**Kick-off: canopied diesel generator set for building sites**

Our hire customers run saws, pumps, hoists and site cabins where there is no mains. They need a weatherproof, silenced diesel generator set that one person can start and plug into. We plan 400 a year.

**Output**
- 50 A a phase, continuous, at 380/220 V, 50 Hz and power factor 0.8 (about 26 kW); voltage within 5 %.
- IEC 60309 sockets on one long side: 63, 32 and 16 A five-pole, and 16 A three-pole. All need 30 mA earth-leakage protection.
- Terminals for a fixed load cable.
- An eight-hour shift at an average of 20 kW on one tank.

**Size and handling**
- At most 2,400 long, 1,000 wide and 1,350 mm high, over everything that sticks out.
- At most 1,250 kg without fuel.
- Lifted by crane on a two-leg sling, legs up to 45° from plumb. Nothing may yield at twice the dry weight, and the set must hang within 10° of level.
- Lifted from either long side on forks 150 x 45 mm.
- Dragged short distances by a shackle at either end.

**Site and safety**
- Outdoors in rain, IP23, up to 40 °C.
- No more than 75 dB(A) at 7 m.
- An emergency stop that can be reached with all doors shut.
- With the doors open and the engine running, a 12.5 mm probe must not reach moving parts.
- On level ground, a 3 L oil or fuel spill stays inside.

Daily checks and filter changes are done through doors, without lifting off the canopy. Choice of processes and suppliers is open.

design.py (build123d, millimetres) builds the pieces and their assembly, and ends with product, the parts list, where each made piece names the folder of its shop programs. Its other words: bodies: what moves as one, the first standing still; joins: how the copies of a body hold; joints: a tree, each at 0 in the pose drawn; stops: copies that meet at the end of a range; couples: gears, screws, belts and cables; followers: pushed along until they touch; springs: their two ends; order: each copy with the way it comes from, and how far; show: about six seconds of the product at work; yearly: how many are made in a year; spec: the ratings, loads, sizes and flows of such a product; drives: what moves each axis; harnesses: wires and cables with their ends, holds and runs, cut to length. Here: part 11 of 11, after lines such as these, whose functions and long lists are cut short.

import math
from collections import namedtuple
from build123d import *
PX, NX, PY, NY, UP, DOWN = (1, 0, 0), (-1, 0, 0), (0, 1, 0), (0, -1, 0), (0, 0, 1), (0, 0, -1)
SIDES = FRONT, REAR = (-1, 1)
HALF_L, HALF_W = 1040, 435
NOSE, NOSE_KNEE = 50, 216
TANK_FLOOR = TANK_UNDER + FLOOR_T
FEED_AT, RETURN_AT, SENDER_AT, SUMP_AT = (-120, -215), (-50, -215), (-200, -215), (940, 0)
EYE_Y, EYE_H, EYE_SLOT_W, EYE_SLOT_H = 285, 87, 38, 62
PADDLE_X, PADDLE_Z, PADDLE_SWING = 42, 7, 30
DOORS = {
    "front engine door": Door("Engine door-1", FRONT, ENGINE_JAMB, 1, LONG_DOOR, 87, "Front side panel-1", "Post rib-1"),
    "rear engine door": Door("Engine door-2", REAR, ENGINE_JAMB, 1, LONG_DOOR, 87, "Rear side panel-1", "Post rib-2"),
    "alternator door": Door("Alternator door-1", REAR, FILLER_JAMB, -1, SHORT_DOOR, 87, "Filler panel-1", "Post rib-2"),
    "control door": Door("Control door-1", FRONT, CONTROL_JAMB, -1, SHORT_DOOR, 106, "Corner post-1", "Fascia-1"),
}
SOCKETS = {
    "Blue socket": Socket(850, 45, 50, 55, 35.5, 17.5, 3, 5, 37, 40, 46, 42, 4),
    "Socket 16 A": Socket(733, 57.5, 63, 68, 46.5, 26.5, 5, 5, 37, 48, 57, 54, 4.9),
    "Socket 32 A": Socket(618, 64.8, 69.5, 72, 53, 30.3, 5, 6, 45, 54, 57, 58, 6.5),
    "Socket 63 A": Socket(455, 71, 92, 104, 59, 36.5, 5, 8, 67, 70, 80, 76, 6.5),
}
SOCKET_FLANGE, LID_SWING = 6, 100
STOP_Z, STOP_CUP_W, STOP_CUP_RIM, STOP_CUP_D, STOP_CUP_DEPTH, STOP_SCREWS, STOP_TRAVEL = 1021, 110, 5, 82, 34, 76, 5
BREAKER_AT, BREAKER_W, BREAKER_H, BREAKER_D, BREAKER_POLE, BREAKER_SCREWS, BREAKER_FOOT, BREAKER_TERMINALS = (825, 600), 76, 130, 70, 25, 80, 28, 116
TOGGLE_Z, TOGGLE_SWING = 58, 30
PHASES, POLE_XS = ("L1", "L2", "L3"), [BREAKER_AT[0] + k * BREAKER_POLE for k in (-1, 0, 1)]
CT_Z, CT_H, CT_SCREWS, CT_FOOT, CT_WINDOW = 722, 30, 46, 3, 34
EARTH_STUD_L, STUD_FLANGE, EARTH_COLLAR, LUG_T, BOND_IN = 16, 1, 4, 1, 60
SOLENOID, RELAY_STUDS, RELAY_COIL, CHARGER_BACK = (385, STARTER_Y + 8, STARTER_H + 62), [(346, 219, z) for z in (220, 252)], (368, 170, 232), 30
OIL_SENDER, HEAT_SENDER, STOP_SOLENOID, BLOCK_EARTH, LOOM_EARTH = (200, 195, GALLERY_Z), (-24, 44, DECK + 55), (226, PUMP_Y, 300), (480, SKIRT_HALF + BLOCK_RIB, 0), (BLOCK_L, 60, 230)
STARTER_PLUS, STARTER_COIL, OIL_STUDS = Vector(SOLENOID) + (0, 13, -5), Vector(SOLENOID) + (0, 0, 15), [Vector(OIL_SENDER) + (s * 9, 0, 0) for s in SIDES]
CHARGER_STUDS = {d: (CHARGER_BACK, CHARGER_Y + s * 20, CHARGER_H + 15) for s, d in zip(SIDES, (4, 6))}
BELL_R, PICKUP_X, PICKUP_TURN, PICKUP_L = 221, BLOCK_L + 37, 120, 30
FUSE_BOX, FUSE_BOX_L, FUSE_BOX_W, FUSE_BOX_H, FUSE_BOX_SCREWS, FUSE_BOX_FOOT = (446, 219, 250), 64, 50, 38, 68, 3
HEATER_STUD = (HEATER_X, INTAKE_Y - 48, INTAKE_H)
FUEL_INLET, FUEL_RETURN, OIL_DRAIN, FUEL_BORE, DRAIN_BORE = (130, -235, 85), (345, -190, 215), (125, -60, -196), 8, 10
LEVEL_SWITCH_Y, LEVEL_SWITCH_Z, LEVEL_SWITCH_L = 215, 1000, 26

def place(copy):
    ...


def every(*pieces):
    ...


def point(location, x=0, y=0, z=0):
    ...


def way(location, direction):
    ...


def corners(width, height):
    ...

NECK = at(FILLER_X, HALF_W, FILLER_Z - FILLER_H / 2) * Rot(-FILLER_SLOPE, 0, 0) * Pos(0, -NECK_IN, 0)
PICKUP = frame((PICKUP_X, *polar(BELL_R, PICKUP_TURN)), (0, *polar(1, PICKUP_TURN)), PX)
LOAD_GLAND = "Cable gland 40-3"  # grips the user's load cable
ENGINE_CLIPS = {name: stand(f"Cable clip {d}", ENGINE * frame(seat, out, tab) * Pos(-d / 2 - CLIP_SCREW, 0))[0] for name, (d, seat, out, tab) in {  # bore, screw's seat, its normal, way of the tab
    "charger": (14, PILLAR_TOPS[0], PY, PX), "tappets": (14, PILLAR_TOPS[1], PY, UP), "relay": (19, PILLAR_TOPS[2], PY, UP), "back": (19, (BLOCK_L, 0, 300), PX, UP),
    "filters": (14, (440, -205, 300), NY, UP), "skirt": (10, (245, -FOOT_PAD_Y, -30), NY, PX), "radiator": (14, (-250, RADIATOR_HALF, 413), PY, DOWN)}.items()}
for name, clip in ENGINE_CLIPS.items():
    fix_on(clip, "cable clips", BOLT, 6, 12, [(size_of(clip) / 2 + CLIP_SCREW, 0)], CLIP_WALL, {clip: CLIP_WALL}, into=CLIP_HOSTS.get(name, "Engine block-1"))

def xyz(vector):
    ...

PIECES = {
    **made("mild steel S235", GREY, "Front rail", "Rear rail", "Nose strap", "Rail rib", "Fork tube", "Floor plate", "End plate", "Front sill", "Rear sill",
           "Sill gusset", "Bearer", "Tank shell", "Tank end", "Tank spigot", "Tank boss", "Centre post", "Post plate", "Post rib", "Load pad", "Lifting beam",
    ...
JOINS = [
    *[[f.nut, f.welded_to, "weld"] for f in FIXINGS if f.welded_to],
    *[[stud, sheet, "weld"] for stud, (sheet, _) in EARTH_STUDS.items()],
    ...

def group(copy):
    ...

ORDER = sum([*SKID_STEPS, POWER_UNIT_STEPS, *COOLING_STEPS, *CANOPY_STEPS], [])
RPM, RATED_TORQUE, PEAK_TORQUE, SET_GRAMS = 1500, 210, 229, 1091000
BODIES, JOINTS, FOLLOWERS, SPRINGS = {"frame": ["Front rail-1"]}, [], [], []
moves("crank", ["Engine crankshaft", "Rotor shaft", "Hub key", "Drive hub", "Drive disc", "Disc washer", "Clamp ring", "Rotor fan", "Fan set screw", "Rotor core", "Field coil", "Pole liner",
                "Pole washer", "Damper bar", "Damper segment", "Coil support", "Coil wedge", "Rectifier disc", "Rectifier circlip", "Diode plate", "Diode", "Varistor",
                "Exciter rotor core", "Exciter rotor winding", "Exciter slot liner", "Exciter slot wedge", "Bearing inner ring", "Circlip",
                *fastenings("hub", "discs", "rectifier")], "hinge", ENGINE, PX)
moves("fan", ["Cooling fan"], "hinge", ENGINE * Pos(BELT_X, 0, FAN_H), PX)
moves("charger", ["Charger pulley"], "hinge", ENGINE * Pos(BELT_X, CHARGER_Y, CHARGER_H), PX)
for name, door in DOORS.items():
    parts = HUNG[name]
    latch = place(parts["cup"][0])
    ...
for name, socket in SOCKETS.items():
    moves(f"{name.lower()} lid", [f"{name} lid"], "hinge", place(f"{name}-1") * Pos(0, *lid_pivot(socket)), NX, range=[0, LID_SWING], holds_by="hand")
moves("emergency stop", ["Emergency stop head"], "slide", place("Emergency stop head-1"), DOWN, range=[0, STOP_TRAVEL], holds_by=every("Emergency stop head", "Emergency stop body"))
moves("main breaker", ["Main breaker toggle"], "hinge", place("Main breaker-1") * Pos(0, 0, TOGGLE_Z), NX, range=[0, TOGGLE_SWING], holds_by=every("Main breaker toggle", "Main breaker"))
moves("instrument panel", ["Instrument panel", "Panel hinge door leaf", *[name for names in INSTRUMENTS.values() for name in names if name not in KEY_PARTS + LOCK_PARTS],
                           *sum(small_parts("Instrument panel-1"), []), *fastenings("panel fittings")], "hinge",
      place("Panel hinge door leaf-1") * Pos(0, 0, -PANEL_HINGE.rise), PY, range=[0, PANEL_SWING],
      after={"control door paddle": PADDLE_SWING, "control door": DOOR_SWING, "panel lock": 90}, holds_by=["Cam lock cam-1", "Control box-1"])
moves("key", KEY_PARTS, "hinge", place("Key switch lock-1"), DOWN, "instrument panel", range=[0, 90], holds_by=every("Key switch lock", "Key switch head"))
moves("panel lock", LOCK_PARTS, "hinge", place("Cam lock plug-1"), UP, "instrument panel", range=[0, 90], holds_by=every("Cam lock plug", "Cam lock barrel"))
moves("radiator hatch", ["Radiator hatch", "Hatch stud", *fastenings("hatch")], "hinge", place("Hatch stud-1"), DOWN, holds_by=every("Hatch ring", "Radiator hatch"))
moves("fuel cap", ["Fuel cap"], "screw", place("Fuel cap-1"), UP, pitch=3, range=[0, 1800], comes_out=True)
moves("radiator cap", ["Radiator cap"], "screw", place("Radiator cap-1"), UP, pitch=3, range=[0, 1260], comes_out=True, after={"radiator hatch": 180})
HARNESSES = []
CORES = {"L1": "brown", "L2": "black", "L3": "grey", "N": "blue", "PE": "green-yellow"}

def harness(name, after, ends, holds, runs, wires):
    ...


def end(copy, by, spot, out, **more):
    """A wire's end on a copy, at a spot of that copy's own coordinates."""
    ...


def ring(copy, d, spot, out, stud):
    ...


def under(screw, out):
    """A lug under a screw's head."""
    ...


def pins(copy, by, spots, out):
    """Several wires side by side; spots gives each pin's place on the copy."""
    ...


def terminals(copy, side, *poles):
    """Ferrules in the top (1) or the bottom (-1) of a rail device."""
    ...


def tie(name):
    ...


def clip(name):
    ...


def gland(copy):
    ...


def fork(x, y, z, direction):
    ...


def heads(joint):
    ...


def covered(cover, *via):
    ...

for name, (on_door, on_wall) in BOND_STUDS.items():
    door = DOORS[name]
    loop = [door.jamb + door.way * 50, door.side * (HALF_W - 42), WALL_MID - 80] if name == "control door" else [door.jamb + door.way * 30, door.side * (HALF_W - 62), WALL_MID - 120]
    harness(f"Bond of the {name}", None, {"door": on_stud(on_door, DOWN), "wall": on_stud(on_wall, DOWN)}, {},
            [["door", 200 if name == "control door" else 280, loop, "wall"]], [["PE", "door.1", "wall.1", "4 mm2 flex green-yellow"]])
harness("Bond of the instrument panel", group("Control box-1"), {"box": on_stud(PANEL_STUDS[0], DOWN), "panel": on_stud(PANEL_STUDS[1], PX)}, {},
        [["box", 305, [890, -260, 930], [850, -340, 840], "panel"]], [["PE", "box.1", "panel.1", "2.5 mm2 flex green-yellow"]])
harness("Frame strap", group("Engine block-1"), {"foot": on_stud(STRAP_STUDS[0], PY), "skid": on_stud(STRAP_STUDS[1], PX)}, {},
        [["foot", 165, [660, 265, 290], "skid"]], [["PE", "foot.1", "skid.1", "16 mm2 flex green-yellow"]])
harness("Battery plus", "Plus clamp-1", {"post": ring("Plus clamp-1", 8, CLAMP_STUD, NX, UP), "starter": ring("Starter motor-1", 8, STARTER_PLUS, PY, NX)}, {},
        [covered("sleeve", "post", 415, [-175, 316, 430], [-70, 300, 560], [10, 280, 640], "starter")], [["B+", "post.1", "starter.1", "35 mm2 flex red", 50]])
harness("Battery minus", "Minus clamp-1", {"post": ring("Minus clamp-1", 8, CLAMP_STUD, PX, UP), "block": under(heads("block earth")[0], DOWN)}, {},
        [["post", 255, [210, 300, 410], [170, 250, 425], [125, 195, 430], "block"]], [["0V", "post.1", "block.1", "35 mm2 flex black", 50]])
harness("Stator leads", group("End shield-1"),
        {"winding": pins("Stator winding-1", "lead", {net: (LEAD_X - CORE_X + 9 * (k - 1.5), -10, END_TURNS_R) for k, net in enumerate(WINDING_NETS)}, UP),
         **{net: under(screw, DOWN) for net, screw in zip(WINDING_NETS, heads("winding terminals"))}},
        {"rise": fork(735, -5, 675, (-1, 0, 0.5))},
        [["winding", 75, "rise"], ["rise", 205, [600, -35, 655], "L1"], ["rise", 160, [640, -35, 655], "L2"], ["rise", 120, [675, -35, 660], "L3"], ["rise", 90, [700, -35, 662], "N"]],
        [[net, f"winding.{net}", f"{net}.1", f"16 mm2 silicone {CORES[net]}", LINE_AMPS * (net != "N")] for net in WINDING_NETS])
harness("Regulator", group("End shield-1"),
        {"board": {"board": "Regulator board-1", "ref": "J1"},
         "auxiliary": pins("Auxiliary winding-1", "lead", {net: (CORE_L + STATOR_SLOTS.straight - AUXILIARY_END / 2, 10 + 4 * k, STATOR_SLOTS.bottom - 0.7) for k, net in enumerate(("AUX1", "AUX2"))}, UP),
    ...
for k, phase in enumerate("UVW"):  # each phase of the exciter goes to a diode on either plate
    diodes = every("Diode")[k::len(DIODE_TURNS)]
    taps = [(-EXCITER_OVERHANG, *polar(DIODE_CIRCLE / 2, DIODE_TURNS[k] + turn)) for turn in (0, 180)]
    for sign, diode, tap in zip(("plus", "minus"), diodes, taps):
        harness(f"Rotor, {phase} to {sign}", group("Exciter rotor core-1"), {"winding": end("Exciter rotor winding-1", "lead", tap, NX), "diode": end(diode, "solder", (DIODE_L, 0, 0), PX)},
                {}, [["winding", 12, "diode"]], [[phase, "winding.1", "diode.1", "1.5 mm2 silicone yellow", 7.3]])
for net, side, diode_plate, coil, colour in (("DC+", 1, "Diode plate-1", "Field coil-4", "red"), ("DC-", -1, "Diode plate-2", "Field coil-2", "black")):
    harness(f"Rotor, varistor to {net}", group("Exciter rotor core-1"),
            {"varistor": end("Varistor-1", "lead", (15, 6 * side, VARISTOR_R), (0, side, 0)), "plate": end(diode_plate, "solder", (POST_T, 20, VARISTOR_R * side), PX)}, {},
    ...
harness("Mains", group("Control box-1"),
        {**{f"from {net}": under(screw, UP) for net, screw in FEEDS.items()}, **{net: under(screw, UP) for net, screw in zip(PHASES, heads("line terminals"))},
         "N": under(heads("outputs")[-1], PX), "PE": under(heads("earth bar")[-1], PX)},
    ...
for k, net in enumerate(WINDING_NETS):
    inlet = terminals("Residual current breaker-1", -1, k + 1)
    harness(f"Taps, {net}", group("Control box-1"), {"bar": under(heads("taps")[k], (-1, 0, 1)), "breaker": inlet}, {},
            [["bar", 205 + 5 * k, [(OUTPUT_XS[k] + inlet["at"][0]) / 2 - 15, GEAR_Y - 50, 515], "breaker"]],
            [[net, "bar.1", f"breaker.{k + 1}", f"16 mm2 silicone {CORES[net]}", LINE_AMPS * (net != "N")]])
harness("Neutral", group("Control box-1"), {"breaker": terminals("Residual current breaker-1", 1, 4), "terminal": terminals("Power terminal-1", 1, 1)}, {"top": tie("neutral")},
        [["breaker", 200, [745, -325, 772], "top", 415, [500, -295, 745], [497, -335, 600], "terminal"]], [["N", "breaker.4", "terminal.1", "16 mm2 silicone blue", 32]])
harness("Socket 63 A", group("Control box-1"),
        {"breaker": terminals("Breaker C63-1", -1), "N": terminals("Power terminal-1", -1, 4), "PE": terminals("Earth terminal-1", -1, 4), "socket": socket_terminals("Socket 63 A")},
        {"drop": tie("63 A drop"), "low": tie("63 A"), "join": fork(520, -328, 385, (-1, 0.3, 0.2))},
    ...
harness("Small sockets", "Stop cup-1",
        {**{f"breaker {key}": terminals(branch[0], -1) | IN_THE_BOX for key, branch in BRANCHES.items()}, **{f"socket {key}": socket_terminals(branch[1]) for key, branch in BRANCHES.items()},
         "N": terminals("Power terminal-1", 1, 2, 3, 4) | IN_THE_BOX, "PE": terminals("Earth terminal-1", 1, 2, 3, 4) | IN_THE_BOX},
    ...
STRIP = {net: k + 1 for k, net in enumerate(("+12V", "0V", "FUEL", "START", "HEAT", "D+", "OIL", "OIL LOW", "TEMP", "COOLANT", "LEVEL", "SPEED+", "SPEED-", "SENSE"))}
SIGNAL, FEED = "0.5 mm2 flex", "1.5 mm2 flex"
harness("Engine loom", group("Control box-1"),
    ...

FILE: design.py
        {"strip": terminals("Control terminal-1", -1), "flash": {"board": "Regulator board-1", "ref": "J2"},
         "fuses": end("Fuse box-1", "lead", (-FUSE_BOX_L / 2, 0, 12), PX, row=xyz(UP), pitch=5.5),
         "starter": ring("Starter motor-1", 8, STARTER_PLUS + (-LUG_T, 0, 0), (0, 1, 1), NX), "solenoid": ring("Starter motor-1", 4, STARTER_COIL, NY, NX),
         "relay in": ring("Start relay-1", 6, RELAY_STUDS[1], UP, PY), "relay out": ring("Start relay-1", 6, RELAY_STUDS[0], DOWN, PY),
         "relay": end("Start relay-1", "lead", RELAY_COIL, NY, row=xyz(UP), pitch=4),
         "charger": ring("Charger-1", 6, CHARGER_STUDS[6], DOWN, PX), "excite": ring("Charger-1", 4, CHARGER_STUDS[4], DOWN, PX),
         "oil": ring("Oil pressure sender-1", 4, OIL_STUDS[0], UP, PY), "oil low": ring("Oil pressure sender-1", 4, OIL_STUDS[1], UP, PY),
         "temp": ring("Temperature sender-1", 4, HEAT_SENDER, DOWN, PY), "coolant": end("Coolant switch-1", "lead", (0, 0, LEVEL_SWITCH_L), PX, row=xyz(PY), pitch=3),
         "earth": under(heads("block earth")[1], UP), "heater": ring("Intake heater-1", 6, HEATER_STUD, PX, NY),
         "speed": end("Speed pickup-1", "lead", point(PICKUP, z=PICKUP_L), way(PICKUP, UP), row=xyz(PX), pitch=3),
         "stop": end("Injection pump-1", "lead", STOP_SOLENOID, UP, row=xyz(PX), pitch=4), "level": end("Level sender-1", "lead", (0, 0, 20), UP, row=xyz(PX), pitch=3)},
        {"entry": gland("Cable gland 32-1"), "flash gland": gland("Cable gland 16-1"), **{f"{name} clip": clip(name) for name in ENGINE_CLIPS},
         "bell": fork(235, -150, 745, PX), "rear": fork(150, 175, 745, (-1, 0.5, 0)), "tee": fork(-125, 180, 672, (-1, 0.2, -0.25)),
         "sender": fork(-148, 192, 612, DOWN), "branch": fork(440, -135, 782, (-1, -0.05, -0.25))},
        [["strip", 140, [570, -245, 850], "entry"], covered("conduit 14", "entry", 182, [540, -135, 810], "branch", 213, [380, -145, 760], "bell"),
         covered("sleeve", "branch", 240, [455, -20, 745], "flash gland", 90, "flash"),
         covered("conduit 14", "bell", 175, [182, -70, 755], "back clip", 195, [178, 130, 755], "rear", 102, "relay clip"),
         covered("conduit 10", "relay clip", 120, "tappets clip", 89, "tee", 215, [-235, 190, 668], "charger clip"), covered("conduit 7", "tee", 69, "sender"),
         covered("conduit 10", "charger clip", 490, [-315, 170, 850], [-400, 250, 890], [-520, 290, 895], "radiator clip"), ["radiator clip", 250, [-640, 290, 950], [-540, 260, 1000], "coolant"],
         ["charger clip", 115, "charger"], ["charger clip", 80, "excite"], ["charger clip", 255, [-375, 125, 840], "temp"], ["sender", 45, "oil"], ["sender", 35, "oil low"],
         ["relay clip", 75, "relay"], ["rear", 80, "fuses"], ["rear", 280, [140, 270, 680], "starter"], ["rear", 215, [60, 200, 790], "relay in"], ["back clip", 85, "earth"],
         ["bell", 75, "speed"], ["bell", 205, [175, -220, 820], "heater"], covered("conduit 10", "bell", 190, [160, -215, 758], "filters clip"), ["filters clip", 250, [-100, -205, 800], "stop"],
         covered("conduit 7", "filters clip", 435, [-40, -215, 700], [-120, -180, 520], "skirt clip", 235, [-170, -200, 340], "level")],
        [["B+", "starter.1", "fuses.1", "6 mm2 silicone red", 30], ["CHARGE", "charger.1", "fuses.2", "6 mm2 silicone red", 25],
         ["HEATER", "fuses.3", "heater.1", "4 mm2 silicone orange", 15], ["CRANK FEED", "fuses.4", "relay in.1", "4 mm2 silicone red", 10],
         ["0V", "fuses.7", "earth.1", f"{SIGNAL} black", 0.2], ["0V", "relay.2", "earth.1", f"{SIGNAL} black", 1], ["0V", "stop.2", "earth.1", f"{FEED} black", 2],
         ["FUEL", f"strip.{STRIP['FUEL']}", "flash.1", "1 mm2 silicone violet", 1.4], ["0V", "flash.2", f"strip.{STRIP['0V']}", "1 mm2 silicone black", 1.4],
         ["SENSE", "coolant.2", f"strip.{STRIP['SENSE']}", f"{SIGNAL} black", 0.1],
         *[[net, to, f"strip.{STRIP[net]}", f"{size} {colour}", amps] for net, to, size, colour, amps in (
             ("+12V", "fuses.5", FEED, "red", 5), ("0V", "earth.1", FEED, "black", 2), ("FUEL", "stop.1", FEED, "violet", 2), ("START", "relay.1", FEED, "white", 1),
             ("HEAT", "fuses.6", SIGNAL, "orange", 0.2), ("D+", "excite.1", SIGNAL, "blue", 0.2), ("OIL", "oil.1", SIGNAL, "yellow", 0.1), ("OIL LOW", "oil low.1", SIGNAL, "brown", 0.1),
             ("TEMP", "temp.1", SIGNAL, "green", 0.1), ("COOLANT", "coolant.1", SIGNAL, "grey", 0.1), ("LEVEL", "level.1", SIGNAL, "pink", 0.1),
             ("SPEED+", "speed.1", SIGNAL, "white", 0.1), ("SPEED-", "speed.2", SIGNAL, "blue", 0.1), ("SENSE", "level.2", SIGNAL, "black", 0.1))]])
harness("Solenoid link", group("Control box-1"), {key: HARNESSES[-1]["ends"].pop(key) for key in ("relay out", "solenoid")}, {},
        [["relay out", 110, [-8, 200, 655], [15, 172, 662], "solenoid"]], [["CRANK", "relay out.1", "solenoid.1", "4 mm2 silicone red", 10]])
CONTROLLER_LOW = ("KEY", "0V", "RUN", "FUEL OUT", "START OUT", "TRIP OUT", "HEAT", "D+", "OIL", "OIL LOW", "TEMP", "COOLANT", "SPEED+", "SPEED-", "SENSE")
CONTROLLER_HIGH = ("U1", "U2", "U3", "N", "I1", "I1 BACK", "I2", "I2 BACK", "I3", "I3 BACK")


def controller(net):
    return f"low.{CONTROLLER_LOW.index(net) + 1}" if net in CONTROLLER_LOW else f"high.{CONTROLLER_HIGH.index(net) + 1}"


ROW = {"breaker": "Control breaker-1", "fuel": "Control relay-1", "start": "Control relay-2", "trip": "Control relay-3", "fuses": "Fuse holder-1"}  # a relay's coil is on top
harness("Controls", group("Control box-1"),
        {"strip": terminals("Control terminal-1", 1), **{f"{key} {word}": terminals(copy, side) for key, copy in ROW.items() for word, side in (("top", 1), ("foot", -1))},
         "low": end("Controller-1", "ferrule", (0, -30, -46), PY, row=xyz(PX), pitch=5.08), "high": end("Controller-1", "ferrule", (0, 30, -46), PY, row=xyz(PX), pitch=7.62),
         "gauge": end("Fuel gauge-1", "spade 4.8", (0, 0, -42), PY, row=xyz(PX), pitch=10), "lamp": end("Alarm lamp-1", "ferrule", (0, 0, -42), PY, row=xyz(PX), pitch=10),
         "key": end("Key switch contacts-1", "ferrule", (0, 0, -47), PY, row=xyz(UP), pitch=24),
         "stop": pins("Emergency stop contacts-1", "ferrule", {k + 1: (*spot, -47) for k, spot in enumerate(corners(10, 24))}, PY),
         "taps": end("Main breaker-1", "lead", (BREAKER_W / 2, 0, 20), PX, row=xyz(UP), pitch=4), "neutral": under(heads("taps")[-1], PX),
         **{f"ct {k + 1}": end(copy, "lead", (0, CT_H / 2, 14), UP, row=xyz(PX), pitch=4) for k, copy in enumerate(every("Current transformer"))}},
        {**{name: tie(name) for name in ("lower", "upper", "riser", "hinge", "panel")}, "wall": tie("stop"),
         "over": fork(690, -240, 1030, PX), "below": fork(690, -245, 860, PX), "meter": fork(815, -275, 790, (0, 1, 0.6)), "door": fork(740, -310, 896, PX)},
        [["strip", 160, [600, -242, 1020], "over"], ["breaker top", 95, "over"], ["fuel top", 70, "over"], ["start top", 55, "over"], ["over", 85, "upper"],
         ["trip top", 100, "upper"], ["fuses top", 70, "upper"], ["upper", 70, "riser", 105, "hinge"], ["riser", 185, [800, -240, 880], "lower"],
         ["breaker foot", 90, "below"], ["fuel foot", 70, "below"], ["start foot", 45, "below"], ["below", 90, "lower"], ["trip foot", 95, "lower"], ["fuses foot", 80, "lower"],
         covered("sleeve", "below", 370, [560, -288, 860], [455, -288, 860], [430, -288, 900], "wall", 210, [400, -288, 1021], "stop"),
         ["lower", 120, "meter"], ["meter", 80, "ct 1"], ["meter", 80, "ct 2"], ["meter", 90, "ct 3"], covered("ties", "meter", 265, [880, -310, 760], [885, -325, 640], "taps"),
         ["meter", 460, [890, -300, 760], [895, -320, 470], "neutral"],
         covered("spiral", "hinge", 270, [900, -295, 896], "panel"), ["panel", 90, "door"], ["door", 85, "low"], ["door", 135, [695, -305, 950], "high"], ["door", 150, "lamp"],
         ["door", 80, [725, -305, 865], "key"], ["panel", 160, [780, -310, 930], "gauge"]],
        [*[[net, f"strip.{STRIP[net]}", controller(net), f"{SIGNAL} white", 0.2] for net in CONTROLLER_LOW[6:]],
         *[[net, start, to, f"1 mm2 flex {colour}", amps] for net, start, to, colour, amps in (
             ("+12V", f"strip.{STRIP['+12V']}", "breaker top.1", "red", 5), ("DC", "breaker foot.1", "key.1", "red", 5),
             ("KEY", "key.2", controller("KEY"), "red", 0.5), ("KEY", controller("KEY"), "gauge.1", "red", 0.1), ("KEY", "key.2", "stop.1", "red", 4),
             ("RUN", "stop.2", controller("RUN"), "orange", 0.5), ("DC", "breaker foot.1", "stop.3", "red", 3), ("SAFE", "stop.4", "fuel foot.1", "orange", 3),
             ("SAFE", "fuel foot.1", "start foot.1", "orange", 1), ("FUEL", "fuel foot.2", f"strip.{STRIP['FUEL']}", "violet", 2),
             ("START", "start foot.2", f"strip.{STRIP['START']}", "white", 1), ("DC", "key.1", "trip foot.1", "red", 1),
             ("TRIP", "trip foot.2", "taps.4", "yellow", 1), ("TRIP", "trip foot.2", "lamp.1", "yellow", 0.1),
             ("0V", f"strip.{STRIP['0V']}", controller("0V"), "black", 0.7), ("0V", controller("0V"), "gauge.2", "black", 0.2), ("0V", "gauge.2", "lamp.2", "black", 0.1),
             ("0V", f"strip.{STRIP['0V']}", "fuel top.2", "black", 1.5), ("0V", "fuel top.2", "start top.2", "black", 1.3), ("0V", "start top.2", "trip top.2", "black", 1.2),
             ("0V", "trip top.2", "taps.5", "black", 1))],
         *[[f"{key.upper()} OUT", controller(f"{key.upper()} OUT"), f"{key} top.1", f"{SIGNAL} grey", 0.2] for key in ("fuel", "start", "trip")],
         ["LEVEL", f"strip.{STRIP['LEVEL']}", "gauge.3", f"{SIGNAL} pink", 0.1], ["N", "neutral.1", controller("N"), "0.75 mm2 flex blue", 0.1],
         *[wire for n, phase in enumerate(PHASES, 1) for wire in (
             [phase, f"taps.{n}", f"fuses foot.{n}", f"{FEED} {CORES[phase]}", 0.1], [f"U{n}", f"fuses top.{n}", controller(f"U{n}"), f"0.75 mm2 flex {CORES[phase]}", 0.1],
             [f"I{n}", f"ct {n}.1", controller(f"I{n}"), f"0.75 mm2 flex {CORES[phase]}", 3.8], [f"I{n} BACK", f"ct {n}.2", controller(f"I{n} BACK"), "0.75 mm2 flex white", 3.8])]])


EYE_LOAD = 10700  # N on each eye: twice the set's weight in all
product = {
    "name": "Canopied diesel generator set 38 kVA",
    "yearly": 400,
    "pieces": PIECES,
    "bodies": BODIES,
    "joins": JOINS,
    "joints": JOINTS,
    "followers": FOLLOWERS,
    "springs": SPRINGS,
    "stops": [{"joint": "emergency stop", "at": STOP_TRAVEL, "between": every("Emergency stop head", "Emergency stop body")}],
    "couples": [{"follows": name, "drive": "crank", "between": [*BODIES[name], "Engine crankshaft-1"], "belt": "Fan belt-1"} for name in ("fan", "charger")],
    "drives": [{"joint": "crank", "by": every("Engine block", "Engine crankshaft"), "rated": RATED_TORQUE, "peak": PEAK_TORQUE, "speed": 6 * RPM, "brake": False}],
    "harnesses": HARNESSES,
    "order": ORDER,
    "show": [
        {"move": {f"{name} paddle": PADDLE_SWING for name in DOORS}, "seconds": 0.3},
        {"move": {name: 110 for name in DOORS}, "seconds": 1.3},
        {"move": {**{f"{name} paddle": 0 for name in DOORS}, "key": 90}, "seconds": 0.5},
        {"move": {"crank": 1080}, "seconds": 1.5, "steady": True},
        {"move": {"crank": 1800, "main breaker": TOGGLE_SWING, **{f"{name.lower()} lid": LID_SWING for name in SOCKETS}}, "seconds": 1, "steady": True},
        {"move": {"crank": 2880}, "seconds": 1.5, "steady": True},
        {"move": {"emergency stop": STOP_TRAVEL}, "seconds": 0.3},
    ],
    "spec": {
        "size": [2 * (HALF_L + NOSE), 2 * HALF_W, 1225], "grams": SET_GRAMS,
        "volts": 380, "amps": 57, "hz": 50, "watts": 30000, "ka": 0.5, "watts_lost": 3400, "rpm": RPM, "cooling": "fan", "ip": "IP23", "use": "outdoor",
        "mates": [["Blue socket-1", "CEE 16 3 socket"], ["Socket 16 A-1", "CEE 16 5 socket"], ["Socket 32 A-1", "CEE 32 5 socket"], ["Socket 63 A-1", "CEE 63 5 socket"],
                  ["Flywheel housing-1", "SAE housing 3"], ["Adaptor-1", "SAE adaptor 3"], ["Engine crankshaft-1", "SAE flywheel 11.5"], ["Drive disc-1", "SAE disc 11.5"],
                  ["DIN rail-1", "DIN rail"], ["Breaker C63-1", "DIN foot"], [LOAD_GLAND, "gland M40"], ["Emergency stop body-1", "22 mm device"]],
        "flows": [{"of": "diesel fuel", "bar": 0, "in": xyz(point(NECK)), "out": [*FEED_AT, TANK_FLOOR + 4], "bore": FUEL_BORE}],
        # a two-leg sling to one hook, its legs 45 degrees from plumb
        "loads": [{"on": eye, "newtons": round(EYE_LOAD * math.sqrt(2)), "way": xyz(Vector(0, -side, 1).normalized()), "at": xyz(point(place(eye), z=EYE_SLOT_H))}
                  for side, eye in zip(SIDES, every("Lifting eye"))],
    },
}
